**Product: ready-to-fly brushless GPS camera quadcopter**

**Who and why**
- First-time pilots who want steady aerial video without building or tuning anything.
- Our brand sells it; a contract manufacturer builds it, 50,000 a year.

**Size and mass**
- Under 250 g ready to fly, the limit of the lightest drone class.
- At most 225 mm long, 210 mm wide and 70 mm high, propellers turning.

**Flight**
- 0.13 h (about 8 minutes) per charge, hovering in calm air.
- Full thrust at least 1.7 times the weight at 7.4 V.
- Full-throttle power 145 W at 7.4 V.
- Holds position by GPS. Streams 1080p forward video to a phone at 250 m in the open.

**Use**
- Dry weather, air from 0 to 40 °C.
- Survives a 1 m fall flat on its belly onto a hard floor.
- The owner changes the battery without tools; taking it out cuts all power.
- The owner changes a propeller with one small hand tool. Propellers must not work loose.
- Lights tell nose from tail, seen from below.
- No wires visible outside.

**Must fit**
- Our existing 7.4 V charger: three round pins, 1.5 mm in diameter and 6 mm long, at 3.5 mm pitch, in a plug 12 mm wide and 4.6 mm high.

**Cost**
- US$45 ex works, packed without the handset, for a shelf price of US$129.

---

**What eight minutes and 250 g ask for**

I set a budget of 195 g. Adding up the pieces as sized gives about 219 g, an estimate still to be weighed, so I load everything with 219 g. Each rotor then hovers at 0.219 × 9.81 / 4 = 0.54 N.

Two 1,000 mAh lithium polymer cells hold 7.4 V × 1 Ah = 7.4 Wh. With 85% used over 0.13 h, the hover may take 48 W. That figure sizes the propellers.

**Propellers that just miss the hull**

I choose three-blade propellers 77 mm across, with motors 112 mm apart across and 126 mm along, or 169 mm on the diagonal. The hull's corners lie about 39.2 mm from the motor axes and the blade tips reach 38.6 mm. The discs therefore sweep past hull and canopy, not over them.

- **65 mm propellers** would make a smaller aircraft. Ideal hover power rises as one over diameter, by 19%. The total goes from 48 to about 56 W and the flight falls to 6.7 minutes.
- **90 mm propellers** on a 120 mm spacing fill the 210 mm width. For equal thrust they need 17% more torque. At a fresh pack's full thrust each winding would then carry about 6.5 A instead of 5.6 A, above its 6 A.

**A motor matched to that propeller**

Each motor is an outrunner with a 13 × 6 mm stator, wound for 3,500 rpm/V, which gives 2.73 mN·m per ampere.

- Hover needs 6 mN·m: (2.5 − 0.3) A × 2.73.
- Full throttle at 7.4 V takes 4.8 A and gives about 12 mN·m.
- I expect 1.06 N of thrust there, and about 1.2 N on a fresh pack.

There is no reducer and no encoder; the driver finds the rotor from its back EMF.

Two 2 × 5 × 2.5 mm ball bearings sit 8.9 mm apart, centre to centre, in an aluminium base. Thrust pulls the rotor upward, so a shim and an E-clip under the lower bearing hold it.

The propeller is clamped by a nut 8 mm across flats. Clockwise rotors have left-hand threads and the others right-hand threads, so drag tightens all four. Black and silver nuts tell them apart.

Both hands of propeller share one bore, so without a key an owner could fit them to the wrong motors. Each bell cap therefore carries a ring 4.8 mm tall that enters a groove in the hub, on a radius of 2.75 mm for anticlockwise rotors and 3.75 mm for clockwise ones. The shaft stands only 4.5 mm above a seated hub, so the nut can't catch over a wrong propeller. The right one turns freely round its ring, so that drag still tightens the nut.

**Arms that belong to the frame**

Four separate arms would put a joint where bending is greatest. Folding arms would add hinges and flexing wires, which the size limit doesn't call for. I mould deck, arms and motor pods as one upper frame, open below, and close it with a lower shell at z = 21.5 mm.

In flight an arm carries 1.2 N at about 46 mm, or 55 N·mm. The frame's half of the arm has a section modulus of about 25 mm³, so the stress is near 2 MPa. The fall governs: about 17 g of motor and propeller at each tip brings 0.017 × 9.81 × 1 = 0.17 J. A rib 1 mm thick and 3.7 mm deep therefore runs along the arm through both screw bosses.

**The battery is the belly**

A pack behind a door needs a second skin. A floor of about 51 × 83 × 1.2 mm alone adds over 5 g of ABS. Instead the battery case is the outside of the belly.

Its lid carries rails that run over six ledges in the lower shell, with 1.1 mm of overlap a side. The pack slides out to the rear once a sprung latch is pressed. In a flat fall the belly strikes first and pushes the pack against the shell's roof, not against the ledges.

The charger's pins fix the socket in the pack's front. The aircraft's own plug floats 0.3 mm in its slot, so the rails locate the pack and the contacts don't.

**Camera and radios**

A tilting or stabilised camera needs motors and a second moving frame. At US$45 I fix the camera in a moulded holder and buy camera, video and GPS as finished modules.

The GPS patch faces up under the rear of the canopy, with copper foil below it. The video antenna lies in the front left arm, away from battery and boards.

**Current and heat**

Four motors at 4.8 A and 0.4 A of electronics make 19.6 A, or 145 W at 7.4 V. A fresh pack would reach about 22.8 A. The speed controller caps the supply at 23 A, below the plug's 25 A and the pack's 30 A.

The speed controller hangs under the deck. The flight board stands above it on four silicone dampers, which keep vibration from its motion sensor.

The video module turns 1.5 W into heat. It gets an extruded aluminium sink with four fins, 4 × 2 × 10 × 21 = 1,680 mm² of fin face. Air enters through nine tail slots, about 107 mm² in all, and six canopy vents. It leaves through eight slots under the arms, about 140 mm², where the propellers' wash helps.

Bare slots would let some wires be glimpsed, so black nylon mesh lies inside all of them. Its threads are 0.08 mm thick and its openings 0.2 mm wide, half the thickness of the thinnest wire. (0.2 / 0.28)² = 0.51, so about half of each area stays free for the air.

**Processes at 50,000 a year**

- **Moulded bodies:** frame and lower shell are PC-ABS, for the fall. Canopy, camera holder, battery case and lid are ABS. Main walls are 1.2 to 1.3 mm with draft.
- **Tool slides:** only the frame, for nose and tail, and the canopy, for its vents, need them. Roof openings over the shell's ledges and rear-open slots in the camera holder avoid them elsewhere, which saves tool cost.
- **Clear parts:** propellers and light lenses are moulded polycarbonate.
- **Motor metal:** base and bell cap are turned and milled from 6061-T6, because bearing seats and press fits need cutting anyway. The rotor ring is turned steel, so that it carries the magnets' flux.
- **Screws:** 1.7 mm thread-forming screws go straight into moulded bosses, without inserts. M2 screws hold the motors.

**Wires, assembly and service**

Phase wires leave each motor under a hump in the pod and run inside the arm on one side of the rib. The light wires run on the other side. A comb holds both, and they plug in under the speed controller.

Frame, lower shell and canopy get their mesh first, glued in. Motors go into the frame next, then the speed controller, lights and lenses. The lower shell closes with eight screws. Battery plug, camera, video board and flight board follow from above, then the canopy with the GPS. Propellers and battery come last.

The four canopy screws are reached with the battery out, and then the upper boards are open. Changing the speed controller is slower, because the camera must come out before the lower shell.

**Check against the brief**

- **Mass under 250 g:** to be tested by weighing. The estimate is 219 g, 24 g over my own budget. That leaves 31 g for guards and larger cells.
- **Size:** met, with 10 mm a side left for guards and 9 mm in height for a deeper battery case; 203 × 189 × 61 mm with propellers turning.
- **0.13 h:** to be tested; missed with guards on. 6.3 Wh / 48 W = 0.131 h leaves no reserve for their mass, so the cells must grow, and the battery case must deepen to hold them.
- **Thrust 1.7 times weight:** to be tested. The estimate is 4 × 1.06 / 2.15 = 2.0 at 7.4 V, or 1.73 at 250 g.
- **145 W at 7.4 V:** to be tested. The calculation gives 19.6 A × 7.4 V = 145 W, with no margin, and a fresh pack draws more.
- **GPS hold, and video at 250 m:** to be tested.
- **Air from 0 to 40 °C:** to be tested with the mesh in place, the video module in the heat and the cells in the cold first. In still air, at some 10 W/m²K, the sink would run 1.5 / (0.00168 × 10) = 89 K warmer than the air, so the flow past it has to be worked out, and the sink enlarged if that falls short.
- **1 m fall:** open, and to be tested. With PC-ABS at 55 and 2,400 MPa, the frame's half of an arm takes (55 × 25)² × 46 / (6 × 2,400 × 100) = 60 N·mm, or 0.06 J, before it yields, against 0.17 J. What the lower shell adds must be calculated, and the arm deepened if it is too little.
- **Battery without tools, power cut:** met; the latch is pressed by hand, and sliding the pack out parts the only supply plug; latch force to be tested.
- **Propeller change:** met with an 8 mm box spanner over the nut.
- **Propellers not working loose:** to be tested; drag tightens every nut.
- **Lights:** not shown yet. The boards sit behind lenses under the pods, but their lamps aren't in the model; white ones on the front boards and red ones on the rear boards have to be specified.
- **No outside wires:** none runs outside, but it isn't shown that the half-open mesh hides those behind the air slots under the arms, in the canopy and at the tail. A sample must be looked at in sunlight, and the wires sleeved in black if they show.
- **Charger:** met; the socket's three holes, 1.6 mm wide and 6.5 mm deep at 3.5 mm pitch, take its pins of 1.5 × 6 mm.
- **US$45:** not costed; parts, tools and labour have to be priced before release. The fixed camera, bought modules, few slides and direct screws serve it.

I see two more weak spots. The belly stands only 1 mm off the ground, so it needs a flat take-off place. The buyer has yet to be asked whether that will do; if not, the belly pads must be taller. Guarding the blades is a need that I still miss; clip-on hoops round the discs' outer sides must come with every aircraft. How they grip the pods in a knock and what they weigh has to be worked out, and the size of the cells and the depth of their case follow from that mass.

The model that follows still lacks the guards, the larger cells with their deeper case, and the lamps. All three hold up its release.

design.py (build123d, millimetres) builds the pieces and their assembly, and ends with product, the parts list, where each made piece names the folder of its shop programs. Its other words: bodies: what moves as one, the first standing still; joins: how the copies of a body hold; joints: a tree, each at 0 in the pose drawn; after: joints that move first; holds_by: the pair that keeps a setting, or hand, or load; cables: drawn only; order: each copy with the way it comes from, and how far; show: about six seconds of the product at work; comes_out: pulls right out; limbs: a latch, tab or flap that bends as part of its piece; yearly: how many are made in a year; spec: the ratings, loads, sizes and flows of such a product; drives: what moves each axis; tools: tool points with their payload; balances: it walks, flies, swims or balances. Part 1 of 2:

FILE: design.py
"""Brushless GPS camera quadcopter, 169 mm between diagonal motors. The nose points to -y, its left side to +x."""

import functools
import math

from build123d import *


# Layout
MOTOR_X, MOTOR_Y = 56, 63
CORNERS = ((1, -1), (-1, -1), (-1, 1), (1, 1))  # front left, front right, rear right, rear left
ARM_ANGLE = 55
WALL, ARM_WALL, RIB = 1.2, 1.3, 1.0
DRAFT, SKIN_DRAFT = 1, 2
SEAM_GAP, PLAY = 0.1, 0.2

# Heights above the floor
BELLY_Z, SKIRT_Z, ARM_BOTTOM_Z, SEAM_Z = 1, 14.5, 18.1, 21.5
ARM_TOP_Z, DECK_Z, RIM_Z, CANOPY_Z = 27.5, 29, 32.6, 40.5
WAIST_Z = DECK_Z - WALL / 2

# Hull outlines: half width, half length, corner radius, radius of nose and tail
SIDE_R = 600
HULL_BELLY = (25.4, 43.8, 10, 58)
HULL_WAIST = (26.3, 48.7, 13, 72)
HULL_RIM = (26.2, 48.6, 13, 72)
BELLY_EDGE_R = 5

# Canopy
CANOPY_DRAFT, CANOPY_EDGE_R = 6, 5.3
CROWN_ACROSS_R, CROWN_ALONG_R, CROWN_Y = 350, 520, 7
VENT_YS, VENT_W, VENT_H, VENT_Z = (19.5, 23.3, 27.1), 1.6, 2.8, 35.2

# Shoulders, which carry the arms
SHOULDER = (30.3, 38.3, 2.8, 2000)
SKIRT = (28.9, 37.6, 6, 2000)
SHOULDER_TOP_R, SKIRT_EDGE_R, SHOULDER_BLEND_R = 2.1, 1.4, 0.8

# Arms and pods, measured from the motor's axis with x outward
POD_D, ARM_LENGTH, ARM_TIP_W, ARM_ROOT_W, ARM_FLARE_R = 21, 61, 11.8, 14.2, 20
ARM_TOP_R, ARM_BOTTOM_R, UNDERSIDE_DRAFT = 1.3, 2.1, 4
POD_TOP_Z, SLOPE_FOOT_X, SLOPE_TOP_X = 26.4, -6.4, -17.2
COLLAR_D, COLLAR_BORE, COLLAR_Z = 19.7, 16.8, 31
HUMP_W, HUMP_REACH, HUMP_Z = 6.2, 15.3, 29
ROOT_BLEND_R, COLLAR_BLEND_R, HUMP_BLEND_R = 1, 1.5, 0.4
COMB_Z, COMB_SLOT_Y, COMB_SLOT_W, PLUG_WAY_W = 22.2, 3.6, 1.2, 2.6  # the wires' guide in each arm, and the way for the motor's plug

# Cooling air enters at the tail and the canopy's vents, and the propellers' wash draws it out under the arms
INLETS, INLET_PITCH, INLET_W, INLET_H, INLET_Z = 9, 3.4, 1.8, 7, 26.5
OUTLET_Y, OUTLET_W, OUTLET_L = 3, 1.5, 12
MESH_T, MESH_LAP, ARM_MESH_L, ARM_MESH_W = 0.2, 0.8, 16, 8  # nylon mesh inside all these slots hides the wires; it is drawn as plain sheet

# Nose
WINDOW_W, WINDOW_H, WINDOW_R, CAMERA_Z = 18, 16, 2, 21
TONGUE_W, TONGUE_Z, TONGUE_R, TONGUE_TOP_R, TONGUE_LEAN = 28, 10.7, 6, 1.2, 6
CHIN_Y = -39.5

# Motor: a 1306 outrunner with 9 slots and 12 magnets, 3,500 rpm/V
SEAT_Z = 26.6
BASE_D, BASE_H, BASE_STEP_D, BASE_BORE = 16.4, 3.6, 7.6, 4.2
MOUNT_PCD, MOUNT_THREAD, MOUNT_CLEAR, CLIP_RELIEF_D = 12, 2, 2.3, 6
WIRE_SLOT_W, WIRE_SLOT_R, WIRE_SLOT_CORNER_R = 4.2, 4.3, 1.6
BEARING_BORE, BEARING_D, BEARING_H, BEARING_RACE_D = 2, 5, 2.5, 3  # MR52ZZ
BEARING_SEAT_D = BEARING_D - 0.006  # N6
STATOR_Z, STATOR_D, STATOR_H, STATOR_BORE, STATOR_HUB_D = 32, 13, 6, 6.6, 8.2
SLOTS, TOOTH_W, SHOE_T, SLOT_OPENING, COIL_T = 9, 1.3, 0.6, 1, 0.7
MAGNETS, MAGNET_W, AIR_GAP = 12, 3, 0.2  # north and south face the stator by turns
MAGNET_SLOT_W, CAP_TOOTH_H = MAGNET_W + 0.06, 1  # teeth on the cap's spigot space the magnets
BELL_D, RING_Z, RING_H, RING_BORE, GLUE_GAP, RING_PRESS, SHAFT_PRESS = 18, 31.5, 8, 16, 0.04, 0.05, 0.03
STACK_TOP_Z, CAP_Z = STATOR_Z + STATOR_H, RING_Z + RING_H
CAP_RIM_H, CAP_BEVEL_D, CAP_BEVEL_H, CAP_SEAT_D, CAP_SEAT_H, CAP_H = 0.6, 14.6, 2.5, 9, 0.3, 3.7
CAP_SPIGOT_H, CAP_BORE, CAP_FLOOR_H = 1.5, 14.2, 1.1
SPOKES, SPOKE_W, CAP_WINDOW_R, CAP_WINDOW_Z = 5, 2.8, 3.5, CAP_RIM_H + 0.05
SHAFT_THREAD, SHAFT_PITCH, THREAD_LENGTH, SHAFT_TOP_Z = 3, 0.5, 6, 54.7
RUN_OUT_D, RUN_OUT_L = SHAFT_THREAD - 0.65 * SHAFT_PITCH, 0.8  # the blank that the rolling dies leave
SHAFT_COLLAR_D, SHAFT_COLLAR_H, SHAFT_NECK_D, SHAFT_TAIL, SHAFT_END_CHAMFER = 4, 1.2, 2.8, 1.6, 0.3
SHIM_D, SHIM_T = 3, 0.2
CLIP_GROOVE_D, CLIP_D, CLIP_T = 1.5, 4, 0.4  # DIN 6799 size 1.5
END_PLAY = 0.05

# Propeller and nut
HUB_Z, HUB_D, HUB_H, HUB_BORE, HUB_PLAY, BLADES = CAP_Z + CAP_H, 11.2, 7, 3, 0.04, 3
KEY_RS, KEY_T, KEY_GROOVE_W = {1: 2.75, -1: 3.75}, 0.7, 0.95  # the ring on each hand's bell cap enters only its own hub
KEY_H = SHAFT_TOP_Z - HUB_Z - HUB_H + 0.3  # a wrong hub, held up by the ring, hides the end of the thread
BLADE_EDGE, BLADE_CAMBER = 0.65, 0.05  # the edges keep this share of the thickness, so that they fill
BLADE = [  # radius; leading edge across and up; trailing edge across and up; thickness
    (4.2, 3.0, 5.6, -2.6, 1.2, 1.6),
    (6.5, 5.2, 6.8, -3.8, 1.1, 1.5),
    (9.5, 6.1, 7.8, -4.4, 1.1, 1.4),
    (14, 6.6, 8.2, -4.8, 1.4, 1.3),
    (19, 6.7, 8.0, -4.5, 1.8, 1.2),
    (24, 6.4, 7.6, -3.9, 2.2, 1.2),
    (29, 5.9, 7.1, -3.0, 2.4, 1.2),
    (33, 5.4, 6.5, -2.2, 2.5, 1.2),
    (35.5, 4.6, 5.5, -1.8, 2.4, 1.2),
    (37.2, 3.0, 4.2, -1.8, 2.2, 1.2),
    (38.6, 0.3, 2.6, -1.7, 2.0, 1.3),
]
BLADE_ANGLES, SPOKE_ANGLES = (-103, 50, -102, -59), (-63, -12, -32, -40)
NUT_Z, NUT_AF, NUT_CORNERS_D, NUT_HEX_H, NUT_BEVEL, NUT_H = HUB_Z + HUB_H, 8, 8.8, 1.4, 0.4, 10.5
NUT_BULLET_D, NUT_TIP_D, NUT_OGIVE_R, NUT_THREAD_DEPTH, NUT_HOLE_DEPTH = 7.9, 1.6, 14.8, 5.5, 6.8

# Pod lights
LENS_Z, LENS_D, LENS_FLANGE_D, LENS_FLANGE_H = 17.3, 12, 14.4, 1
FIN_W, FIN_REACH, FIN_T, FIN_Z = 3.4, 11.5, 2.2, 25
POD_FLOOR_Z = ARM_BOTTOM_Z + WALL
LIGHT_Z, LIGHT_D, LIGHT_T, PEG_Y, PEG_D, PEG_HOLE_D, PEG_POST_D = POD_FLOOR_Z + LENS_FLANGE_H, 16, 0.8, 6.5, 1.2, 1.4, 2.4
LENS_LEAD_IN = 0.4

# Thread-forming screws of 1.7 mm and their bosses
SCREW_D, SCREW_HEAD_D, SCREW_HEAD_H = 1.7, 3.2, 1.4
BOSS_D, PILOT_D, CLEAR_D, COUNTERBORE_D, SOCKET_D, SOCKET_H = 4, 1.3, 2, 3.8, 6.2, 0.8
DEEP_PILOT_D = 1.2  # at the floor of the tall posts, whose holes widen more toward the screw
ARM_SCREW_XS, ARM_RIB_H, ARM_RIB_XS = (-19.5, -39), 3.7, (-50, -15)  # the rib runs through both bosses
ARM_MIDDLE_X = sum(ARM_SCREW_XS) / 2
CANOPY_POSTS = [(x, y) for x in (-19, 19) for y in (-28, 30)]
CANOPY_POST_D, CANOPY_CORE_Z = 3.5, 37.8
CANOPY_RIB_YS, CANOPY_RIB_XS, CANOPY_RIB_DROP = (-20, 14), (-14, 14), 1.6

# Boards
STACK_PITCH, BOARD_CORNER_R, BOARD_HOLE_D = 30.5, 3, 2.2
STACK = [(sx * STACK_PITCH / 2, sy * STACK_PITCH / 2) for sx, sy in CORNERS]
ESC_W, ESC_L, ESC_T, ESC_Z = 48, 38, 1.2, 21.8
FLIGHT_W, FLIGHT_T, FLIGHT_HOLE_D = 39, 1, 3.6
DAMPER_Z, DAMPER_D, DAMPER_LIP, DAMPER_BORE = 31.4, 5.4, 1.5, 2.4
FLIGHT_Z, DAMPER_H = DAMPER_Z + DAMPER_LIP, 2 * DAMPER_LIP + FLIGHT_T
SLEEVE_H, SLEEVE_BORE, SLEEVE_FLANGE_D, SLEEVE_FLANGE_T = DAMPER_H - 0.3, 1.8, 5, 0.4  # the sleeve squeezes the damper's lips by a tenth
CHANNEL_Y, POWER_PAD_X, POWER_PAD_Y = 6.3, 9.6, -16
MOTOR_SOCKET_X, MOTOR_PLUG_PITCH, MOTOR_SOCKET_H = 23.2, 2, 2  # Molex Pico-Lock, 3 poles, 6 A
LIGHT_SOCKET_X, LIGHT_SOCKET_Y, LIGHT_PLUG_PITCH, LIGHT_SOCKET_H = 20.8, 17.3, 0.8, 1.8  # JST SUR, 2 poles
POD_PAD_XS, PLUG_AXIS_H, SOCKET_INSET, SIDE_PLUG_Y, AERIAL_AT = (-5.8, -3.4), 1.5, 0.8, 2, (-8, 17.6)
BAROMETER_AT, FOAM_W, FOAM_T, FOAM_HOLE_D = (8, 12.5), 7, 2, 3.6
GPS_Y, GPS_Z, GPS_W, GPS_L, MODULE_T, GPS_SCREW_X, PATCH_W, PATCH_H, GPS_CAN_H = 31, 32.6, 31, 20, 0.8, 12.6, 18, 4, 2
GPS_CAN_W, VIDEO_CAN_W, FOIL_T, PAD_CORNER_R = 14, 18, 0.1, 1
VIDEO_Y, VIDEO_Z, VIDEO_W, VIDEO_L, VIDEO_SCREW_X, VIDEO_CAN_L, VIDEO_CAN_H = -28, 21.8, 30, 15, 12.3, 6.8, 1.6
GPS_SOCKET_X, GPS_SOCKET_Y, VIDEO_SOCKET_X, VIDEO_SOCKET_Y, COAXIAL_X = 11.5, -6, -11, -22.6, 9
THERMAL_PAD_W, THERMAL_PAD_L, THERMAL_PAD_T, THERMAL_PAD_Z = 16, 6, 0.5, VIDEO_Z + MODULE_T + VIDEO_CAN_H
SINK_Y, SINK_L, SINK_H, SINK_BASE, SINK_FINS, SINK_FIN_T, SINK_PITCH = -29, 21, 11.5, 1.5, 4, 1, 2.5
ANTENNA_W, ANTENNA_L, ANTENNA_T = 12.5, 4.4, 0.5
NOTCH_W, NOTCH_Y, SPRUE_HOLE_D = 31, -20, 5  # openings in the deck

# Camera
HOLDER_FRONT_Y, HOLDER_BACK_Y, HOLDER_BROW_R, HOLDER_GAP = -49.8, -41, 12, 0.2
HOOD_W, HOOD_H, HOOD_Y, HOOD_R, HOOD_WALL = 13.8, 11.2, -51.2, 2, 1.1
EAR_X, EAR_T, EAR_FRONT_Y, EAR_BACK_Y, EAR_SCREW_X, EAR_SCREW_Y = 14.2, 1.6, -44.4, -36.4, 11.8, -38.5
BARREL_D, GLASS_D, GLASS_T, LENS_FRONT_Y = 8.6, 6.4, 1.2, -50.8
CAMERA_BOARD_W, CAMERA_BOARD_H, CAMERA_SCREW_X = 16.4, 9, 6.3

# Battery
VOLTS, MOTOR_AMPS = 7.4, 4.8
ROOF_Z, LEDGE_X, LEDGE_YS, LEDGE_L, SKIRT_CORE_Y = 17.3, 25, (-23, 0, 23), 14, 15
CASE_Z, CASE_FRONT_Y, BAY_FRONT_Y = SKIRT_Z - PLAY, CHIN_Y + PLAY, -35
RAIL_X, RAIL_Y, RAIL_Z, LID_PLUG_H = 26.1, 30, SKIRT_Z + WALL + PLAY, 1.1
LEDGE_RAMP_L, LEDGE_RAMP_H, RAIL_RAMP_L, RAIL_RAMP_H, RAIL_TAPER, SKIRT_FLARE, LID_CHAMFER = 2.5, 0.6, 2.5, 0.6, 1.2, 0.8, 0.8  # lead-ins
LID_Z, LID_PLAY = ROOF_Z - PLAY, 0.15
CASE_RIB_YS, LID_SCREW_X, BULKHEAD_T, BULKHEAD_Z = (-21, 4, 29), 20.5, 1.5, 11.4
LID_SCREWS = [(side * LID_SCREW_X, y) for side in (-1, 1) for y in CASE_RIB_YS[::2]]
LATCH_W, LATCH_ROOT_Y, LATCH_END_Y, LATCH_SLIT, BARB_Y, BARB_H, BARB_L, LATCH_ANGLE = 18, 27, 58, 1.2, 44.5, 1.6, 4.2, 6.2
LATCH_Z, LATCH_HEEL_Y, LATCH_STOP_Z, LATCH_GRIP_H, LATCH_CORNER_R, BARB_PLAY = LID_Z - 2, 16, 12.9, 1.5, 3, 0.3
LID_RIB_X = LATCH_W / 2 + LATCH_SLIT + WALL / 2
CELL_W, CELL_L, CELL_T, CELL_Y, CELL_Z = 34, 62, 5.8, 6, BELLY_Z + WALL
LATCH_RELIEF_Y, LATCH_RELIEF_H = CELL_Y + CELL_L / 2, 0.6  # the pressed latch clears the end of swollen cells
PAD_W, PAD_L, PAD_T, PAD_Y = 26, 36, 3, -5
PLUG_Z, PLUG_W, PLUG_H, PLUG_PITCH, PLUG_PIN_D, PLUG_PIN_L, PLUG_BACK_Y = 8.6, 12, 4.6, 3.5, 1.5, 6, -43.4
PLUG_FLOAT, PLUG_FLANGE = 0.3, 1.4  # the plug follows the socket, so that only the rails carry the battery
GUARD_W, GUARD_L, GUARD_T = 30, 9.5, 0.8
GUARD_Y, GUARD_Z, SOCKET_L = CASE_FRONT_Y + WALL + PLAY + GUARD_L / 2, PLUG_Z - PLUG_H / 2 - GUARD_T, WALL + PLAY + GUARD_L
FOOT_D, FEET = 6, [(x, y) for x in (-13, 13) for y in (-31, 33)]

ARMS = [Location((sx * MOTOR_X, sy * MOTOR_Y, 0), (0, 0, sy * (90 - sx * (90 - ARM_ANGLE)))) for sx, sy in CORNERS]
ON_BASE = (Align.CENTER, Align.CENTER, Align.MIN)
FAR = 120


def slab(x0, x1, y0, y1, z0, z1):
    """A box between its faces."""
    return Solid.make_box(abs(x1 - x0), abs(y1 - y0), abs(z1 - z0), Plane((min(x0, x1), min(y0, y1), min(z0, z1))))


def post(x, y, d, tip_z, root_z, draft=DRAFT):
    """An upright boss or core pin, d across at its tip and wider at its root."""
    height = abs(root_z - tip_z)
    plane = Plane((x, y, tip_z), z_dir=(0, 0, root_z - tip_z))
    return Solid.make_cone(d / 2, d / 2 + height * math.tan(math.radians(draft)), height, plane) if draft else Solid.make_cylinder(d / 2, height, plane)


def pilot(x, y, floor_z, mouth_z, d=PILOT_D):
    """A cored hole for a thread-forming screw."""
    return post(x, y, d, floor_z, mouth_z, DRAFT / 2)


def rib(x0, x1, y0, y1, tip_z, root_z, draft=DRAFT / 2):
    """An upright rib or pocket with these edges at its tip, wider at its root."""
    grow = 2 * abs(root_z - tip_z) * math.tan(math.radians(draft))
    with BuildPart() as part:
        with BuildSketch(Plane(((x0 + x1) / 2, (y0 + y1) / 2, root_z), x_dir=(1, 0, 0), z_dir=(0, 0, tip_z - root_z))):
            Rectangle(abs(x1 - x0) + grow, abs(y1 - y0) + grow)
        extrude(amount=abs(root_z - tip_z), taper=draft)
    return part.part


def creases(edges, first, second):
    """The edges along which the skins of two bodies meet, without those that lie in the seam."""
    box, skins = first.bounding_box(optimal=False), (first.shell(), second.shell())
    near = [edge for edge in edges if all(low < at < high for low, at, high in zip(box.min, edge @ 0.5, box.max))]
    return [edge for edge in near if abs((edge @ 0.5).Z - SEAM_Z) > 0.01 and all(skin.distance_to(edge @ 0.5) < 0.001 for skin in skins)]


def plan(outline, z, inset=0.0):
    """An oblong with bowed sides and ends and round corners, at height z."""
    half_w, half_l, corner_r, end_r = (size - inset for size in outline)
    side_r, x, y = SIDE_R - inset, half_w, half_l
    for _ in range(30):
        x = half_w - side_r + math.sqrt(side_r**2 - y**2)
        y = half_l - end_r + math.sqrt(end_r**2 - x**2)
    with BuildSketch(Plane.XY.offset(z)) as sketch:
        with BuildLine():
            ThreePointArc((x, -y), (half_w, 0), (x, y))
            ThreePointArc((x, y), (0, half_l), (-x, y))
            ThreePointArc((-x, y), (-half_w, 0), (-x, -y))
            ThreePointArc((-x, -y), (0, -half_l), (x, -y))
        make_face()
        fillet(sketch.vertices(), corner_r)
    return sketch.sketch.face()


def hull_outline(z):
    """The hull's outline at a height between belly and waist."""
    down = (WAIST_Z - z) / (WAIST_Z - BELLY_Z)
    share = 0.3 * down + 0.7 * down**3
    return tuple(high + (low - high) * share for low, high in zip(HULL_BELLY, HULL_WAIST))


@functools.cache
def hull(inset=0.0):
    """Battery, chin, nose and tail as one body up to the canopy's seam; with an inset, the room in it, open at the top."""
    with BuildPart() as part:
        heights = [BELLY_Z + inset + (WAIST_Z - BELLY_Z - inset) * k / 3 for k in range(4)]
        loft([plan(hull_outline(z), z, inset) for z in heights])
        fillet(part.faces().sort_by(Axis.Z)[0].edges(), BELLY_EDGE_R - inset)
        rim = plan(HULL_WAIST, RIM_Z + 1, inset - 0.06) if inset else plan(HULL_RIM, RIM_Z)
        loft([plan(HULL_WAIST, WAIST_Z, inset), rim], ruled=True)
    return part.part


@functools.cache
def canopy_skin(inset=0.0):
    """The crowned canopy, carried on below its seam."""
    below = 4
    with BuildPart() as crown:
        with BuildSketch(Plane.XZ.offset(-CROWN_Y)):
            with Locations((0, CANOPY_Z - CROWN_ACROSS_R)):
                Circle(CROWN_ACROSS_R - inset)
            with Locations((0, CANOPY_Z)):
                Rectangle(70, 50, mode=Mode.INTERSECT)
        section = crown.pending_faces[0]
    axis = Axis((0, CROWN_Y, CANOPY_Z - CROWN_ALONG_R), (1, 0, 0))
    with BuildPart() as part:
        extrude(plan(HULL_RIM, RIM_Z - below, inset - below * math.tan(math.radians(CANOPY_DRAFT))), 15, taper=CANOPY_DRAFT)
        revolve(section.rotate(axis, -9), axis, 18, mode=Mode.INTERSECT)
        fillet(part.faces().sort_by(Axis.Z)[-1].edges(), CANOPY_EDGE_R - inset)
    return part.part


@functools.cache
def shoulder_top(inset=0.0):
    """The shoulders and the deck between them, above the seam."""
    with BuildPart() as part:
        rises = [(DECK_Z - inset - SEAM_Z) * k / 2 for k in range(3)]
        loft([plan(SHOULDER, SEAM_Z + rise, inset + rise * math.tan(math.radians(SKIN_DRAFT))) for rise in rises])
        fillet(part.faces().sort_by(Axis.Z)[-1].edges(), max(SHOULDER_TOP_R - inset, 0.5))
    return part.part


@functools.cache
def shoulder_bottom(inset=0.0):
    """The shoulders below the seam, which skirt the battery."""
    with BuildPart() as part:
        loft([plan(SKIRT, SKIRT_Z, inset), plan(SHOULDER, SEAM_Z, inset)], ruled=True)
        if not inset:
            fillet(part.faces().sort_by(Axis.Z)[0].edges(), SKIRT_EDGE_R)
    return part.part


def arm_plan(inset):
    """An arm that flares into its pod, at the seam."""
    with BuildSketch(Plane.XY.offset(SEAM_Z)) as sketch:
        Circle(POD_D / 2 - inset)
        tip, root = ARM_TIP_W / 2 - inset, ARM_ROOT_W / 2 - inset
        Polygon((0, -tip), (0, tip), (-ARM_LENGTH, root), (-ARM_LENGTH, -root), align=None)
        fillet([v for v in sketch.vertices() if -POD_D / 2 < v.X < 0], ARM_FLARE_R + inset)
    return sketch.sketch.face()


def flanks(face):
    """The edges round an arm's top or bottom, without the one across its root."""
    return [edge for edge in face if edge.center().X > 1 - ARM_LENGTH]


@functools.cache
def arm_top(inset=0.0):
    """An arm above the seam; its back falls gently toward the pod."""
    with BuildPart() as part:
        extrude(arm_plan(inset), ARM_TOP_Z - inset - SEAM_Z, taper=SKIN_DRAFT)
        with BuildSketch(Plane.XZ):
            with BuildLine():
                top, low = ARM_TOP_Z - inset, POD_TOP_Z - inset
                middle = ((SLOPE_FOOT_X + SLOPE_TOP_X) / 2, (top + low) / 2)
                TangentArc((SLOPE_TOP_X, top), middle, tangent=(1, 0))
                TangentArc((SLOPE_FOOT_X, low), middle, tangent=(-1, 0))
                Polyline((SLOPE_FOOT_X, low), (POD_D, low), (POD_D, top + 1), (SLOPE_TOP_X, top + 1), (SLOPE_TOP_X, top))
            make_face()
        extrude(amount=POD_D, both=True, mode=Mode.SUBTRACT)
        if not inset:
            backs = [face for face in part.faces() if face.normal_at().Z > 0.9]
            sides = [edge for face in part.faces() if abs(face.normal_at().Z) < 0.1 for edge in face.edges()]
            fillet(flanks([edge for face in backs for edge in face.edges() if edge in sides]), ARM_TOP_R)
    return part.part


@functools.cache
def arm_bottom(inset=0.0):
    """An arm below the seam."""
    with BuildPart() as part:
        extrude(-arm_plan(inset), SEAM_Z - ARM_BOTTOM_Z - min(inset, WALL), taper=UNDERSIDE_DRAFT)
        fillet(flanks(part.faces().sort_by(Axis.Z)[0].edges()), max(ARM_BOTTOM_R - inset, 0.5))
    return part.part


def tongue(grow=0.0):
    """The frame's tongue round the camera window, as seen from the front and drawn through the nose."""
    top, foot = TONGUE_W / 2 + grow, TONGUE_W / 2 + grow - (SEAM_Z - TONGUE_Z) * math.tan(math.radians(TONGUE_LEAN))
    with BuildPart() as part:
        with BuildSketch(Plane.XZ.offset(-CHIN_Y + 2)) as sketch:
            Polygon((-foot, TONGUE_Z - grow), (foot, TONGUE_Z - grow), (top, SEAM_Z), (top + 3, SEAM_Z), (top + 3, SEAM_Z + 1), (-top - 3, SEAM_Z + 1), (-top - 3, SEAM_Z), (-top, SEAM_Z), align=None)
            fillet([v for v in sketch.vertices() if v.Y < SEAM_Z - 1], TONGUE_R + grow)
            fillet([v for v in sketch.vertices() if abs(v.Y - SEAM_Z) < 0.01 and abs(v.X) < top + 1], TONGUE_TOP_R - grow)
        extrude(amount=12)
    return part.part


def make_motor_base():
    tube_h = STACK_TOP_Z - SEAT_Z
    with BuildPart() as part:
        Cylinder(BASE_D / 2, BASE_H, align=ON_BASE)
        Cylinder(BASE_STEP_D / 2, STATOR_Z - SEAT_Z, align=ON_BASE)
        Cylinder(STATOR_BORE / 2 - GLUE_GAP / 2, tube_h, align=ON_BASE)
        Cylinder(BASE_BORE / 2, tube_h, align=ON_BASE, mode=Mode.SUBTRACT)
        with Locations((0, 0, 0), (0, 0, tube_h - BEARING_H)):
            Cylinder(BEARING_SEAT_D / 2, BEARING_H, align=ON_BASE, mode=Mode.SUBTRACT)
        ends = part.edges().filter_by(GeomType.CIRCLE).group_by(Axis.Z)
        chamfer([*ends[0], *ends[-1]], 0.2)
        with BuildSketch():
            with PolarLocations(MOUNT_PCD / 2, 4, 45):
                Circle(MOUNT_THREAD / 2)
            with Locations((-WIRE_SLOT_R - BASE_D / 2, 0)):
                RectangleRounded(BASE_D, WIRE_SLOT_W, WIRE_SLOT_CORNER_R)
        extrude(amount=BASE_H, mode=Mode.SUBTRACT)
    return part.part


def make_bearing_outer():
    with BuildPart() as part:
        with BuildSketch():
            Circle(BEARING_D / 2)
            Circle(BEARING_RACE_D / 2 + 0.1, mode=Mode.SUBTRACT)
        extrude(amount=BEARING_H)
        chamfer(part.edges().filter_by(GeomType.CIRCLE).group_by(SortBy.RADIUS)[-1], 0.1)
    return part.part


def make_bearing_inner():
    with BuildPart() as part:
        with BuildSketch():
            Circle(BEARING_RACE_D / 2)
            Circle(BEARING_BORE / 2, mode=Mode.SUBTRACT)
        extrude(amount=BEARING_H)
    return part.part


def make_stator_core():
    with BuildPart() as part:
        with BuildSketch():
            Circle(STATOR_D / 2)
            Circle(STATOR_D / 2 - SHOE_T, mode=Mode.SUBTRACT)
            with PolarLocations(STATOR_D / 2, SLOTS, 180 / SLOTS):
                Rectangle(3 * SHOE_T, SLOT_OPENING, mode=Mode.SUBTRACT)
            with PolarLocations((STATOR_D - SHOE_T) / 4, SLOTS):
                Rectangle((STATOR_D - SHOE_T) / 2, TOOTH_W)
            Circle(STATOR_HUB_D / 2)
            Circle(STATOR_BORE / 2, mode=Mode.SUBTRACT)
        extrude(amount=STATOR_H)
    return part.part


def make_stator_winding():
    inner, outer = STATOR_HUB_D / 2 + 0.05, STATOR_D / 2 - SHOE_T - 0.25
    with BuildPart() as coil:
        with BuildSketch(Plane.YZ.offset(inner)):
            with Locations((0, STATOR_H / 2)):
                SlotOverall(STATOR_H + 3.4 * COIL_T, TOOTH_W + 2 * COIL_T, rotation=90)
                Rectangle(TOOTH_W, STATOR_H, mode=Mode.SUBTRACT)
        extrude(amount=outer - inner)
    with BuildPart() as part:
        with PolarLocations(0, SLOTS):
            add(coil.part)
        with BuildSketch(Plane.XY.offset(-1.4)):  # the links between the coils
            Circle(inner + 0.7)
            Circle(inner + 0.2, mode=Mode.SUBTRACT)
        extrude(amount=0.6)
    return part.part


def make_magnet():
    with BuildPart() as part:
        with BuildSketch():
            Circle(RING_BORE / 2 - GLUE_GAP / 2)
            Circle(STATOR_D / 2 + AIR_GAP, mode=Mode.SUBTRACT)
            Rectangle(RING_BORE, MAGNET_W, align=(Align.MIN, Align.CENTER), mode=Mode.INTERSECT)
        extrude(amount=STATOR_H)
    return part.part


def make_rotor_ring():
    with BuildPart() as part:
        with BuildSketch():
            Circle(BELL_D / 2)
            Circle(RING_BORE / 2, mode=Mode.SUBTRACT)
        extrude(amount=RING_H)
        chamfer(part.edges().filter_by(GeomType.CIRCLE), 0.15)
    return part.part


def cap_window():
    """One opening between two spokes, about +x: the centre of its round inner end, and its flanks' inner and outer ends."""
    half = math.pi / SPOKES
    centre = (SPOKE_W / 2 + CAP_WINDOW_R) / math.sin(half)
    inner = (centre - CAP_WINDOW_R * math.sin(half), CAP_WINDOW_R * math.cos(half))
    return centre, inner, (inner[0] + 6 * math.cos(half), inner[1] + 6 * math.sin(half))


def keyed_cap(hand):
    """The ring on its seat is the key for the propeller of this hand."""
    spigot_r, foot = (RING_BORE + RING_PRESS) / 2, -CAP_SPIGOT_H - CAP_TOOTH_H
    centre, (x0, y0), (x1, y1) = cap_window()
    with BuildPart() as part:
        with BuildSketch(Plane.XZ):
            Polygon(
                (SHAFT_THREAD / 2, CAP_FLOOR_H), (CAP_BORE / 2, CAP_FLOOR_H), (CAP_BORE / 2, foot),
                (spigot_r - 0.2, foot), (spigot_r, foot + 0.2), (spigot_r, 0), (BELL_D / 2, 0), (BELL_D / 2, CAP_RIM_H),
                (CAP_BEVEL_D / 2, CAP_BEVEL_H), (CAP_SEAT_D / 2, CAP_H - CAP_SEAT_H), (CAP_SEAT_D / 2, CAP_H), (SHAFT_THREAD / 2, CAP_H), align=None)
        revolve(axis=Axis.Z)
        with BuildSketch(mode=Mode.PRIVATE) as window:
            with BuildLine():
                ThreePointArc((x0, y0), (centre - CAP_WINDOW_R, 0), (x0, -y0))
                Polyline((x0, -y0), (x1, -y1), (x1, y1), (x0, y0))
            make_face()
        with BuildSketch(Plane.XY.offset(CAP_WINDOW_Z)):
            with PolarLocations(0, SPOKES, 180 / SPOKES):
                add(window.sketch)
        extrude(amount=CAP_H, mode=Mode.SUBTRACT)
        with BuildSketch(Plane.XY.offset(foot)):
            with PolarLocations(CAP_BORE / 2, MAGNETS):
                Rectangle(BELL_D - CAP_BORE, MAGNET_SLOT_W)
        extrude(amount=CAP_TOOTH_H, mode=Mode.SUBTRACT)
        with BuildSketch(Plane.XY.offset(CAP_H)):
            Circle(KEY_RS[hand] + KEY_T / 2)
            Circle(KEY_RS[hand] - KEY_T / 2, mode=Mode.SUBTRACT)
        extrude(amount=KEY_H)
    return part.part


def make_bell_cap_anticlockwise():
    return keyed_cap(1)


def make_bell_cap_clockwise():
    return keyed_cap(-1)


def shaft_steps():
    """Diameter and upper end of each length of the shaft, from its tail up; z = 0 is the shoulder on the upper bearing."""
    groove_top = SEAT_Z - SHIM_T - END_PLAY - STACK_TOP_Z
    collar_top, top = CAP_Z + CAP_FLOOR_H - STACK_TOP_Z, SHAFT_TOP_Z - STACK_TOP_Z
    journal = BEARING_BORE
    return SEAT_Z - SHAFT_TAIL - STACK_TOP_Z, [
        (journal, groove_top - CLIP_T - END_PLAY), (CLIP_GROOVE_D, groove_top), (journal, 0), (SHAFT_NECK_D, collar_top - SHAFT_COLLAR_H),
        (SHAFT_COLLAR_D, collar_top), (SHAFT_THREAD + SHAFT_PRESS, HUB_Z - STACK_TOP_Z),
        (HUB_BORE - HUB_PLAY, top - THREAD_LENGTH - RUN_OUT_L), (RUN_OUT_D, top - THREAD_LENGTH), (SHAFT_THREAD, top)]


def make_shaft():
    low, steps = shaft_steps()
    with BuildPart() as part:
        for d, high in steps:
            with Locations((0, 0, low)):
                Cylinder(d / 2, high - low, align=ON_BASE)
            low = high
        ends = part.edges().filter_by(GeomType.CIRCLE).sort_by(Axis.Z)
        chamfer([ends[0], ends[-1]], SHAFT_END_CHAMFER)
    return part.part


def make_shaft_right_hand():
    return make_shaft()


def make_shaft_left_hand():
    return make_shaft()


def make_shim():
    with BuildPart() as part:
        with BuildSketch():
            Circle(SHIM_D / 2)
            Circle(BEARING_BORE / 2 + 0.02, mode=Mode.SUBTRACT)
        extrude(amount=SHIM_T)
    return part.part


def make_e_clip():
    with BuildPart() as part:
        with BuildSketch():
            Circle(CLIP_D / 2)
            Circle(CLIP_GROOVE_D / 2, mode=Mode.SUBTRACT)
            Polygon((0, -0.64), (0.6, -0.64), (2, -1.2), (2, 1.2), (0.6, 0.64), (0, 0.64), align=None, mode=Mode.SUBTRACT)
        extrude(amount=CLIP_T)
    return part.part


def camber_line(row, hand):
    """Trailing edge, middle and leading edge of a blade's section, and its thickness measured upright."""
    x, lead_y, lead_z, trail_y, trail_z, thick = row
    lead, trail = Vector(x, hand * lead_y, lead_z), Vector(x, hand * trail_y, trail_z)
    chord = (lead - trail).length
    return trail, (lead + trail) / 2 + Vector(0, 0, BLADE_CAMBER * chord), lead, thick * chord / (lead_y - trail_y)


def blade_section(row, hand):
    trail, middle, lead, thick = camber_line(row, hand)
    edge, belly = Vector(0, 0, BLADE_EDGE * thick / 2), Vector(0, 0, thick / 2)
    return Wire([
        Edge.make_spline([trail + edge, middle + belly, lead + edge]), Edge.make_line(lead + edge, lead - edge),
        Edge.make_spline([lead - edge, middle - belly, trail - edge]), Edge.make_line(trail - edge, trail + edge)])


def key_groove(hand):
    """The groove in a hub's underside that turns freely round the bell cap's ring."""
    depth = KEY_H + PLAY
    with BuildPart() as part:
        add(post(0, 0, 2 * KEY_RS[hand] + KEY_GROOVE_W, depth, 0, DRAFT / 2))
        add(post(0, 0, 2 * KEY_RS[hand] - KEY_GROOVE_W, 0, depth, DRAFT / 2), mode=Mode.SUBTRACT)
    return part.part


def propeller(hand):
    """Three blades for turning anticlockwise (hand 1) or clockwise (hand -1), seen from above."""
    blade = Solid.make_loft([blade_section(row, hand) for row in BLADE])
    with BuildPart() as part:
        add(post(0, 0, HUB_D - 0.1, HUB_H, 0, 0.6))
        with PolarLocations(0, BLADES):
            add(blade)
        add(key_groove(hand), mode=Mode.SUBTRACT)
        Cylinder(HUB_BORE / 2, HUB_H, align=ON_BASE, mode=Mode.SUBTRACT)
    return part.part


def make_propeller_anticlockwise():
    return propeller(1)


def make_propeller_clockwise():
    return propeller(-1)


def make_nut():
    with BuildPart() as part:
        with BuildSketch(Plane.XZ):
            with BuildLine():
                Polyline(
                    (NUT_TIP_D / 2, NUT_H), (0, NUT_H), (0, NUT_HOLE_DEPTH), (SHAFT_THREAD / 2, NUT_HOLE_DEPTH), (SHAFT_THREAD / 2, 0),
                    (NUT_CORNERS_D / 2, 0), (NUT_CORNERS_D / 2, NUT_HEX_H - NUT_BEVEL), (NUT_BULLET_D / 2, NUT_HEX_H))
                RadiusArc((NUT_BULLET_D / 2, NUT_HEX_H), (NUT_TIP_D / 2, NUT_H), -NUT_OGIVE_R)
            make_face()
        revolve(axis=Axis.Z)
        with BuildSketch():
            RegularPolygon(NUT_AF / 2, 6, major_radius=False)
        extrude(amount=NUT_H, mode=Mode.INTERSECT)
    return part.part


def make_nut_right_hand():
    return make_nut()


def make_nut_left_hand():
    return make_nut()


def lens_plan(grow=0.0):
    """The window under a pod, which narrows into the fin at the pod's tip."""
    with BuildSketch() as sketch:
        Circle(LENS_D / 2 + grow)
        with Locations(((FIN_REACH + grow) / 2, 0)):
            Rectangle(FIN_REACH + grow, FIN_W + 2 * grow)
        fillet([v for v in sketch.vertices() if LENS_D / 4 < v.X < LENS_D / 2 + grow], 4 - grow)
    return sketch.sketch


def make_light_lens():
    """z = 0 is the underside of the flange, which lies on the pod's floor."""
    below, above = POD_FLOOR_Z - LENS_Z, FIN_Z - POD_FLOOR_Z
    with BuildPart() as part:
        extrude(lens_plan(), -below)
        fillet(part.edges().filter_by(Axis.Y).group_by(Axis.X)[-1].sort_by(Axis.Z)[0], below - 0.2)
        Cylinder(LENS_FLANGE_D / 2, LENS_FLANGE_H, align=ON_BASE)
        add(slab(0, FIN_REACH - 1, -FIN_W / 2, FIN_W / 2, 0, LENS_FLANGE_H))
        with BuildSketch():
            with Locations((FIN_REACH - FIN_T / 2, 0)):
                Rectangle(FIN_T, FIN_W)
        extrude(amount=above, taper=DRAFT)
        fillet(part.edges().group_by(Axis.Z)[-1].sort_by(Axis.X)[-1], 0.8)
        add(post(0, 0, LENS_D - 2 * WALL, WALL - below, LENS_FLANGE_H), mode=Mode.SUBTRACT)
        with BuildSketch():  # notches for the frame's pegs
            with Locations([(0, side * (PEG_Y + PEG_HOLE_D / 2)) for side in (-1, 1)]):
                SlotOverall(2 * PEG_HOLE_D, PEG_HOLE_D, rotation=90)
        extrude(amount=LENS_FLANGE_H, mode=Mode.SUBTRACT)
    return part.part


def holder_outline():
    return WINDOW_W - 2 * HOLDER_GAP, WINDOW_H - 2 * HOLDER_GAP


def make_camera_holder():
    """The lens looks along +z; z = 0 is the holder's back."""
    width, height = holder_outline()
    depth, hood = HOLDER_BACK_Y - HOLDER_FRONT_Y, HOLDER_BACK_Y - HOOD_Y
    with BuildPart() as part:
        with BuildSketch():
            RectangleRounded(width, height, WINDOW_R)
        extrude(amount=depth, taper=DRAFT / 2)
        with Locations((0, 0, depth - HOLDER_BROW_R)):
            Cylinder(HOLDER_BROW_R, 2 * width, rotation=(0, 90, 0), mode=Mode.INTERSECT)
        with BuildSketch(Plane.XY.offset(depth - 3)):
            RectangleRounded(HOOD_W + 0.3, HOOD_H + 0.3, HOOD_R)
        extrude(amount=hood - depth + 3, taper=SKIN_DRAFT)
        for ear_end in (EAR_FRONT_Y, EAR_BACK_Y):
            with BuildSketch():
                with Locations([(side * (EAR_X + width / 2 - 0.3) / 2, 0) for side in (-1, 1)]):
                    Rectangle(EAR_X - width / 2 + 0.3, EAR_T)
            extrude(amount=HOLDER_BACK_Y - ear_end, taper=DRAFT / 2)
        with BuildSketch(Plane.XZ):  # the screws' slots open to the rear, so that the mould needs no slide
            with Locations([(side * EAR_SCREW_X, HOLDER_BACK_Y - EAR_SCREW_Y - CLEAR_D) for side in (-1, 1)]):
                SlotOverall(3 * CLEAR_D, CLEAR_D, rotation=90)
        extrude(amount=EAR_T, both=True, mode=Mode.SUBTRACT)
        with BuildSketch():
            RectangleRounded(width - 2 * WALL, height - 2 * WALL, WINDOW_R - 1)
        extrude(amount=depth - 3.2, taper=DRAFT / 2, mode=Mode.SUBTRACT)
        for side in (-1, 1):
            add(rib(side * (CAMERA_SCREW_X - 1.65), side * (width / 2 - 0.6), -1.7, 1.7, 0, depth - 3))
            add(pilot(side * CAMERA_SCREW_X, 0, 4.9, 0), mode=Mode.SUBTRACT)
        with BuildSketch(Plane.XY.offset(hood)):
            RectangleRounded(HOOD_W - 2 * HOOD_WALL, HOOD_H - 2 * HOOD_WALL, HOOD_R - HOOD_WALL)
        extrude(amount=depth - 2 - hood, taper=DRAFT, mode=Mode.SUBTRACT)
        Cylinder(BARREL_D / 2 + 0.1, hood, align=ON_BASE, mode=Mode.SUBTRACT)
    return part.part


def camera_window():
    with BuildPart() as part:
        with BuildSketch(Plane((0, CHIN_Y - 5, CAMERA_Z), x_dir=(1, 0, 0), z_dir=(0, -1, 0))):
            RectangleRounded(WINDOW_W, WINDOW_H, WINDOW_R)
        extrude(amount=12)
    return part.part


def wire_way():
    """The channel under a hump, from the motor's seat into the arm."""
    return rib(WALL - HUMP_REACH, -WIRE_SLOT_R - 0.7, 1 - HUMP_W / 2, HUMP_W / 2 - 1, HUMP_Z - 1, SEAM_Z + 1)


def wire_comb():
    """A wall across an arm, with a slot on each side of the rib that keeps the wires off seam and bosses."""
    inner, outer, wall = COMB_SLOT_Y - COMB_SLOT_W / 2, COMB_SLOT_Y + COMB_SLOT_W / 2, ARM_TIP_W / 2 - 0.2
    return [rib(ARM_MIDDLE_X - RIB / 2, ARM_MIDDLE_X + RIB / 2, y0, y1, COMB_Z, ARM_TOP_Z - ARM_WALL + 0.15) for y0, y1 in ((-wall, -outer), (-inner, inner), (outer, wall))]


@functools.cache
def arm_upper_half():
    """An arm of the frame, hollow, with collar, hump, motor seat, bosses, rib and comb."""
    ceiling, pod_ceiling = ARM_TOP_Z - ARM_WALL, POD_TOP_Z - ARM_WALL
    collar = post(0, 0, COLLAR_D - 0.3, COLLAR_Z, pod_ceiling + 0.3, SKIN_DRAFT)
    with BuildPart() as hump:
        add(rib(-HUMP_REACH, -COLLAR_BORE / 2 + 1, -HUMP_W / 2, HUMP_W / 2, HUMP_Z, POD_TOP_Z - 0.5, SKIN_DRAFT))
        fillet([edge for edge in hump.edges() if edge.center().Z > POD_TOP_Z and edge.center().X < -COLLAR_BORE / 2], 0.6)
    with BuildPart() as pod:
        add([arm_top(), collar])
        fillet(creases(pod.edges(), collar, arm_top()), COLLAR_BLEND_R)
    with BuildPart() as part:
        add([pod.part, hump.part])
        fillet(creases(part.edges(), hump.part, pod.part), HUMP_BLEND_R)
        add([arm_top(ARM_WALL), post(0, 0, COLLAR_BORE, SEAT_Z, COLLAR_Z, SKIN_DRAFT)], mode=Mode.SUBTRACT)
        add(wire_way(), mode=Mode.SUBTRACT)
        add([post(x, 0, BOSS_D, SEAM_Z, ceiling + 0.3) for x in ARM_SCREW_XS])
        add([rib(*ARM_RIB_XS, -RIB / 2, RIB / 2, ceiling - ARM_RIB_H, ceiling + 0.2), *wire_comb()])
        add([post(0, y, PEG_POST_D, LIGHT_Z + LIGHT_T, pod_ceiling + 0.3) for y in (-PEG_Y, PEG_Y)])
        add([post(0, y, PEG_D, POD_FLOOR_Z + PLAY, LIGHT_Z + LIGHT_T, 0) for y in (-PEG_Y, PEG_Y)])
        add([pilot(x, 0, ceiling, SEAM_Z) for x in ARM_SCREW_XS], mode=Mode.SUBTRACT)
        add(rib(FIN_REACH - FIN_T - 0.6, FIN_REACH + 1, -FIN_W / 2, FIN_W / 2, FIN_Z + 0.05, SEAM_Z - 1, SKIN_DRAFT), mode=Mode.SUBTRACT)
        with BuildSketch(Plane.XY.offset(pod_ceiling - 0.1)):
            Circle(CLIP_RELIEF_D / 2)
            Rectangle(MOUNT_PCD / 2, PLUG_WAY_W, align=(Align.MAX, Align.CENTER))
            with PolarLocations(MOUNT_PCD / 2, 4, 45):
                Circle(MOUNT_CLEAR / 2)
        extrude(amount=SEAT_Z - pod_ceiling + 0.2, mode=Mode.SUBTRACT)
    return part.part


def tail_inlets():
    with BuildPart() as part:
        with BuildSketch(Plane.XZ.offset(-SHOULDER[1] - 5)):
            with Locations((0, INLET_Z)):
                with GridLocations(INLET_PITCH, 0, INLETS, 1):
                    SlotOverall(INLET_H, INLET_W, rotation=90)
        extrude(amount=-10)
    return part.part


def make_upper_frame():
    deck_under = DECK_Z - WALL
    with BuildPart() as hoop:
        add([slab(-FAR, FAR, -FAR, FAR, SEAM_Z, FAR), tongue()])
        add(hull(), mode=Mode.INTERSECT)
        add([hull(WALL), camera_window(), tail_inlets()], mode=Mode.SUBTRACT)
    with BuildPart() as body:
        add([hoop.part, shoulder_top()])
        fillet(creases(body.edges(), hull(), shoulder_top()), SHOULDER_BLEND_R)
        add(shoulder_top(WALL), mode=Mode.SUBTRACT)
        add([place * arm_top(ARM_WALL) for place in ARMS], mode=Mode.SUBTRACT)
    with BuildPart() as arms:
        add([place * arm_upper_half() for place in ARMS])
        add(shoulder_top(WALL / 2), mode=Mode.SUBTRACT)
    with BuildPart() as part:
        add([body.part, arms.part])
        fillet([edge for place in ARMS for edge in creases(part.edges(), shoulder_top(), place * arm_top())], ROOT_BLEND_R)
        for x, y in STACK:
            add([post(x, y, BOSS_D, ESC_Z + ESC_T, deck_under + 0.2), post(x, y, DAMPER_D - 0.4, DAMPER_Z, DECK_Z - 0.2)])
        add([pilot(x, y, WAIST_Z - 1, mouth) for x, y in STACK for mouth in (ESC_Z, DAMPER_Z)], mode=Mode.SUBTRACT)
        add([post(x, y, CLEAR_D, deck_under, DECK_Z, 0) for x, y in CANOPY_POSTS], mode=Mode.SUBTRACT)
        add([slab(-NOTCH_W / 2, NOTCH_W / 2, CHIN_Y, NOTCH_Y, SEAM_Z, DECK_Z), post(0, 0, SPRUE_HOLE_D, deck_under, DECK_Z, 0)], mode=Mode.SUBTRACT)
    return part.part


@functools.cache
def arm_lower_half():
    """An arm of the lower shell, with sockets for the frame's bosses, the air's outlets and the opening for the lens."""
    seat = SEAM_Z - WALL
    with BuildPart() as part:
        add(arm_bottom())
        add(arm_bottom(ARM_WALL), mode=Mode.SUBTRACT)
        for x in ARM_SCREW_XS:
            add(post(x, 0, SOCKET_D, SEAM_Z + SOCKET_H, POD_FLOOR_Z - 0.2))
            holes = [post(x, 0, BOSS_D + PLAY, SEAM_Z, SEAM_Z + SOCKET_H, 10), post(x, 0, CLEAR_D, seat, SEAM_Z, 0), post(x, 0, COUNTERBORE_D, seat, ARM_BOTTOM_Z)]
            add(holes, mode=Mode.SUBTRACT)
        extrude(Pos(0, 0, LENS_Z) * lens_plan(PLAY / 2), SEAM_Z - LENS_Z + 1, mode=Mode.SUBTRACT)
        add(post(0, 0, LENS_D, POD_FLOOR_Z - LENS_LEAD_IN - PLAY / 2, POD_FLOOR_Z + 0.1, 45), mode=Mode.SUBTRACT)
        with BuildSketch(Plane.XY.offset(ARM_BOTTOM_Z)):
            with Locations([(ARM_MIDDLE_X, y) for y in (-OUTLET_Y, OUTLET_Y)]):
                SlotOverall(OUTLET_L, OUTLET_W)
        extrude(amount=WALL, mode=Mode.SUBTRACT)
    return part.part


def ledge_windows():
    """The openings in the roof over the ledges, through which the core forms them and the ramps at their rear ends."""
    ledge_z, top, half = SKIRT_Z + WALL, ROOF_Z + WALL + 1, LEDGE_L / 2
    with BuildPart() as part:
        with BuildSketch(Plane.YZ.offset(LEDGE_X - 0.4)):
            with Locations([(y, 0) for y in LEDGE_YS]):
                Polygon((-half, ledge_z), (half - LEDGE_RAMP_L, ledge_z), (half, ledge_z - LEDGE_RAMP_H), (half, top), (-half, top), align=None)
        extrude(amount=RAIL_X - LEDGE_X + 1.2)
        mirror(about=Plane.YZ)
    return part.part


def battery_bay():
    """The room that the battery takes under the lower shell; its rails enter a flared mouth and pass over the ledges."""
    slot_x, flare_y, mouth_y = RAIL_X + PLAY, RAIL_Y + 1, SKIRT[1] - 1
    flank = [(slot_x, -flare_y), (slot_x, flare_y), (slot_x + SKIRT_FLARE, mouth_y), (slot_x + SKIRT_FLARE, FAR)]
    with BuildPart() as part:
        with BuildSketch(Plane.XY.offset(SKIRT_Z - 1)):
            Polygon(*flank, *[(-x, y) for x, y in reversed(flank)], align=None)
        extrude(amount=ROOF_Z - SKIRT_Z + 1)
        add([slab(side * LEDGE_X, side * FAR, y - LEDGE_L / 2, y + LEDGE_L / 2, 0, FAR) for side in (-1, 1) for y in LEDGE_YS], mode=Mode.SUBTRACT)
        add([slab(-LEDGE_X, LEDGE_X, BAY_FRONT_Y, 0, SKIRT_Z - 1, ROOF_Z), rib(-40, 40, CHIN_Y, 60, SKIRT_Z, 0)])
    return part.part


def camera_boss(side):
    """A boss on the chin's step for an ear of the camera holder, joined to the wall behind it."""
    x, step_z, seat_z = side * EAR_SCREW_X, SKIRT_Z + WALL, CAMERA_Z - EAR_T / 2
    with BuildPart() as part:
        add([post(x, EAR_SCREW_Y, BOSS_D, seat_z, step_z - 0.2), rib(x - 1.6, x + 1.6, EAR_SCREW_Y, BAY_FRONT_Y - WALL / 2, ROOF_Z + WALL, step_z - 0.2)])
        add(pilot(x, EAR_SCREW_Y, step_z, seat_z), mode=Mode.SUBTRACT)
    return part.part

def make_lower_shell():
    roof_top, chin_inside = ROOF_Z + WALL, CHIN_Y - WALL - SEAM_GAP
    with BuildPart() as chin_room:
        add([rib(-40, 40, -60, chin_inside, BELLY_Z, SEAM_Z + 1), slab(-40, 40, -60, BAY_FRONT_Y - WALL, SKIRT_Z + WALL, SEAM_Z + 1), slab(-40, 40, -60, 60, roof_top, SEAM_Z + 1)])
        add(hull(WALL), mode=Mode.INTERSECT)
    with BuildPart() as shoulder_room:
        add(slab(-40, 40, -60, 60, roof_top, SEAM_Z + 1))
        for side in (-1, 1):  # grooves that core the skirts where they are thickest
            add(rib(side * (RAIL_X + PLAY + RIB), side * 40, -SKIRT_CORE_Y, SKIRT_CORE_Y, SKIRT_Z + WALL, SEAM_Z))
            add(slab(side * RAIL_X, side * 40, -LEDGE_L / 2, LEDGE_L / 2, SKIRT_Z + WALL, SEAM_Z))
        add(shoulder_bottom(WALL), mode=Mode.INTERSECT)
    with BuildPart() as body:
        add(hull())
        split(bisect_by=Plane.XY.offset(SEAM_Z), keep=Keep.BOTTOM)
        add(shoulder_bottom())
        fillet(creases(body.edges(), hull(), shoulder_bottom()), SHOULDER_BLEND_R)
        add(chin_room.part, mode=Mode.SUBTRACT)
        add(shoulder_room.part, mode=Mode.SUBTRACT)
        add(battery_bay(), mode=Mode.SUBTRACT)
        add([ledge_windows(), tongue(SEAM_GAP)], mode=Mode.SUBTRACT)
        add([place * arm_bottom(ARM_WALL) for place in ARMS], mode=Mode.SUBTRACT)
    with BuildPart() as arms:
        add([place * arm_lower_half() for place in ARMS])
        add(shoulder_bottom(WALL / 2), mode=Mode.SUBTRACT)
    with BuildPart() as plug_stops:
        add([rib(x - RIB / 2, x + RIB / 2, -FAR / 2, PLUG_BACK_Y - SEAM_GAP, PLUG_Z + 1.5, BELLY_Z) for x in (-PLUG_PITCH, PLUG_PITCH)])
        add(hull(WALL / 2), mode=Mode.INTERSECT)
    with BuildPart() as part:
        add([body.part, arms.part, plug_stops.part])
        fillet([edge for place in ARMS for edge in creases(part.edges(), shoulder_bottom(), place * arm_bottom())], ROOT_BLEND_R)
        for side in (-1, 1):
            add(camera_boss(side))
            add(post(side * VIDEO_SCREW_X, VIDEO_Y, BOSS_D, VIDEO_Z, roof_top - 0.2))
            add(pilot(side * VIDEO_SCREW_X, VIDEO_Y, ROOF_Z, VIDEO_Z), mode=Mode.SUBTRACT)
        add([post(x, y, COUNTERBORE_D + 0.4, ROOF_Z, roof_top, 0) for x, y in CANOPY_POSTS], mode=Mode.SUBTRACT)
        add(slab(-LATCH_W / 2, LATCH_W / 2, BARB_Y - BARB_L - 0.6, BARB_Y + BARB_PLAY, ROOF_Z, roof_top), mode=Mode.SUBTRACT)
        add([plug_slot(), post(0, 0, SPRUE_HOLE_D, ROOF_Z, roof_top, 0)], mode=Mode.SUBTRACT)
    return part.part


def plug_slot():
    """The slot in the chin's back wall that the plug drops into, the opening over its pins, and the camera holder's way in above it."""
    half, front, top = PLUG_W / 2 + PLUG_FLOAT, CHIN_Y - WALL - 0.3, ROOF_Z + WALL + 0.5
    with BuildPart() as part:
        add(rib(-half, half, front, CHIN_Y + PLUG_PIN_L + 1, PLUG_Z - PLUG_H / 2 - PLUG_FLOAT, top))
        add(rib(-WINDOW_W / 2, WINDOW_W / 2, front, BAY_FRONT_Y + 0.3, CAMERA_Z - WINDOW_H / 2, top))
    return part.part


def canopy_vents(side):
    """The three slots in one flank."""
    with BuildPart() as part:
        with BuildSketch(Plane.YZ.offset(side * (HULL_RIM[0] - 4))):
            with Locations([(y, VENT_Z) for y in VENT_YS]):
                RectangleRounded(VENT_W, VENT_H, 0.4)
        extrude(amount=side * 10)
    return part.part


def make_canopy():
    half_w, half_l = HULL_WAIST[0] - WALL, HULL_WAIST[1] - WALL
    drop = RIM_Z - CANOPY_RIB_DROP
    with BuildPart() as fittings:
        add([post(x, y, CANOPY_POST_D, DECK_Z, CANOPY_Z, DRAFT / 2) for x, y in CANOPY_POSTS])
        add([post(side * GPS_SCREW_X, GPS_Y, CANOPY_POST_D, GPS_Z + MODULE_T, CANOPY_Z, DRAFT / 2) for side in (-1, 1)])
        for side in (-1, 1):
            add([rib(side * (half_w - 2), side * (half_w + 2), y - RIB / 2, y + RIB / 2, drop, CANOPY_Z) for y in CANOPY_RIB_YS])
            add([rib(x - RIB / 2, x + RIB / 2, side * (half_l - 2.4), side * (half_l + 2), drop, CANOPY_Z) for x in CANOPY_RIB_XS])
        add(canopy_skin(WALL / 2), mode=Mode.INTERSECT)
        with BuildSketch(Plane.XY.offset(RIM_Z)):
            Rectangle(FAR, FAR)
            add(plan(HULL_WAIST, 0, WALL + SEAM_GAP), mode=Mode.SUBTRACT)
        extrude(amount=-4, mode=Mode.SUBTRACT)
    with BuildPart() as part:
        add(canopy_skin())
        split(bisect_by=Plane.XY.offset(RIM_Z))
        add(canopy_skin(WALL), mode=Mode.SUBTRACT)
        add(fittings.part)
        add([pilot(x, y, CANOPY_CORE_Z + (0.5 if y > 0 else 0), DECK_Z, DEEP_PILOT_D) for x, y in CANOPY_POSTS], mode=Mode.SUBTRACT)
        add([pilot(side * GPS_SCREW_X, GPS_Y, CANOPY_CORE_Z + 0.8, GPS_Z) for side in (-1, 1)], mode=Mode.SUBTRACT)
        add([canopy_vents(-1), canopy_vents(1)], mode=Mode.SUBTRACT)
    return part.part


def socket_slot():
    """The slot in the case's front wall that the socket drops into; the lid's tongue closes it."""
    half = PLUG_W / 2 + SEAM_GAP
    return rib(-half, half, CASE_FRONT_Y - 2, CASE_FRONT_Y + WALL + 0.15, PLUG_Z - PLUG_H / 2 - SEAM_GAP, CASE_Z + 1)


def latch_notch():
    """Room in the case's back wall for the latch when it is pressed; its floor stops the latch before it yields."""
    return slab(-LATCH_W / 2 - 0.4, LATCH_W / 2 + 0.4, LATCH_ROOT_Y, FAR, LATCH_STOP_Z, SEAM_Z)


def make_battery_case():
    """A bulkhead behind socket and protection board takes the plug's push, and stands between them and the cells."""
    inside_y, bulkhead_y = CASE_FRONT_Y + WALL, CASE_FRONT_Y + SOCKET_L + SEAM_GAP
    cell_front, cell_back = CELL_Y - CELL_L / 2 - 0.4, CELL_Y + CELL_L / 2 + 0.4
    with BuildPart() as room:
        add(rib(-40, 40, inside_y, 60, BELLY_Z, SKIRT_Z, DRAFT / 2))
        add(hull(WALL), mode=Mode.INTERSECT)
    with BuildPart() as ribs:
        for side in (-1, 1):
            add([rib(side * (CELL_W / 2 + 0.4), side * 30, y - RIB / 2, y + RIB / 2, CASE_Z - LID_PLUG_H - SEAM_GAP, BELLY_Z) for y in CASE_RIB_YS])
            outer, inner = side * LID_RIB_X, side * PLUG_PITCH
            add(rib(outer - RIB / 2, outer + RIB / 2, cell_back, 50, CASE_Z - LID_PLUG_H, BELLY_Z))  # it seats the lid beside the latch
            add([rib(x - RIB / 2, x + RIB / 2, inside_y - 0.4, bulkhead_y + 0.5, GUARD_Z, BELLY_Z) for x in (outer, inner)])
            add(rib(inner - RIB / 2, inner + RIB / 2, bulkhead_y + 0.5, cell_front, BULKHEAD_Z - 0.5, BELLY_Z))
        add(rib(-GUARD_W / 2, GUARD_W / 2, bulkhead_y, bulkhead_y + BULKHEAD_T, BULKHEAD_Z, BELLY_Z))
        add([rib(side * (PLUG_W / 2 + 1), side * GUARD_W, bulkhead_y - 1, cell_front, GUARD_Z + GUARD_T - PLAY, CASE_Z) for side in (-1, 1)], mode=Mode.SUBTRACT)  # the cells' leads pass
        add([post(x, y, CANOPY_POST_D, CASE_Z, BELLY_Z, DRAFT / 2) for x, y in LID_SCREWS])
        add([pilot(x, y, CELL_Z + 0.3, CASE_Z, DEEP_PILOT_D) for x, y in LID_SCREWS], mode=Mode.SUBTRACT)
        add(hull(WALL / 2), mode=Mode.INTERSECT)
    with BuildPart() as part:
        add(rib(-40, 40, CASE_FRONT_Y + 0.13, 60, BELLY_Z - 1, CASE_Z, DRAFT / 2))
        add(hull(), mode=Mode.INTERSECT)
        add(room.part, mode=Mode.SUBTRACT)
        add([socket_slot(), latch_notch()], mode=Mode.SUBTRACT)
        add(ribs.part)
    return part.part


def lid_rails():
    """Both rails as one plate; their front ends taper and ramp."""
    flank = [(RAIL_X - RAIL_TAPER, -RAIL_Y), (RAIL_X, RAIL_RAMP_L - RAIL_Y), (RAIL_X, RAIL_Y - 1), (RAIL_X - 1, RAIL_Y)]
    with BuildPart() as part:
        with BuildSketch(Plane.XY.offset(RAIL_Z)):
            Polygon(*flank, *[(-x, y) for x, y in reversed(flank)], align=None)
        extrude(amount=LID_Z - RAIL_Z)
        with BuildSketch(Plane.YZ):
            Polygon((-RAIL_Y, RAIL_Z), (RAIL_RAMP_L - RAIL_Y, RAIL_Z), (-RAIL_Y, RAIL_Z + RAIL_RAMP_H), align=None)
        extrude(amount=RAIL_X, both=True, mode=Mode.SUBTRACT)
    return part.part
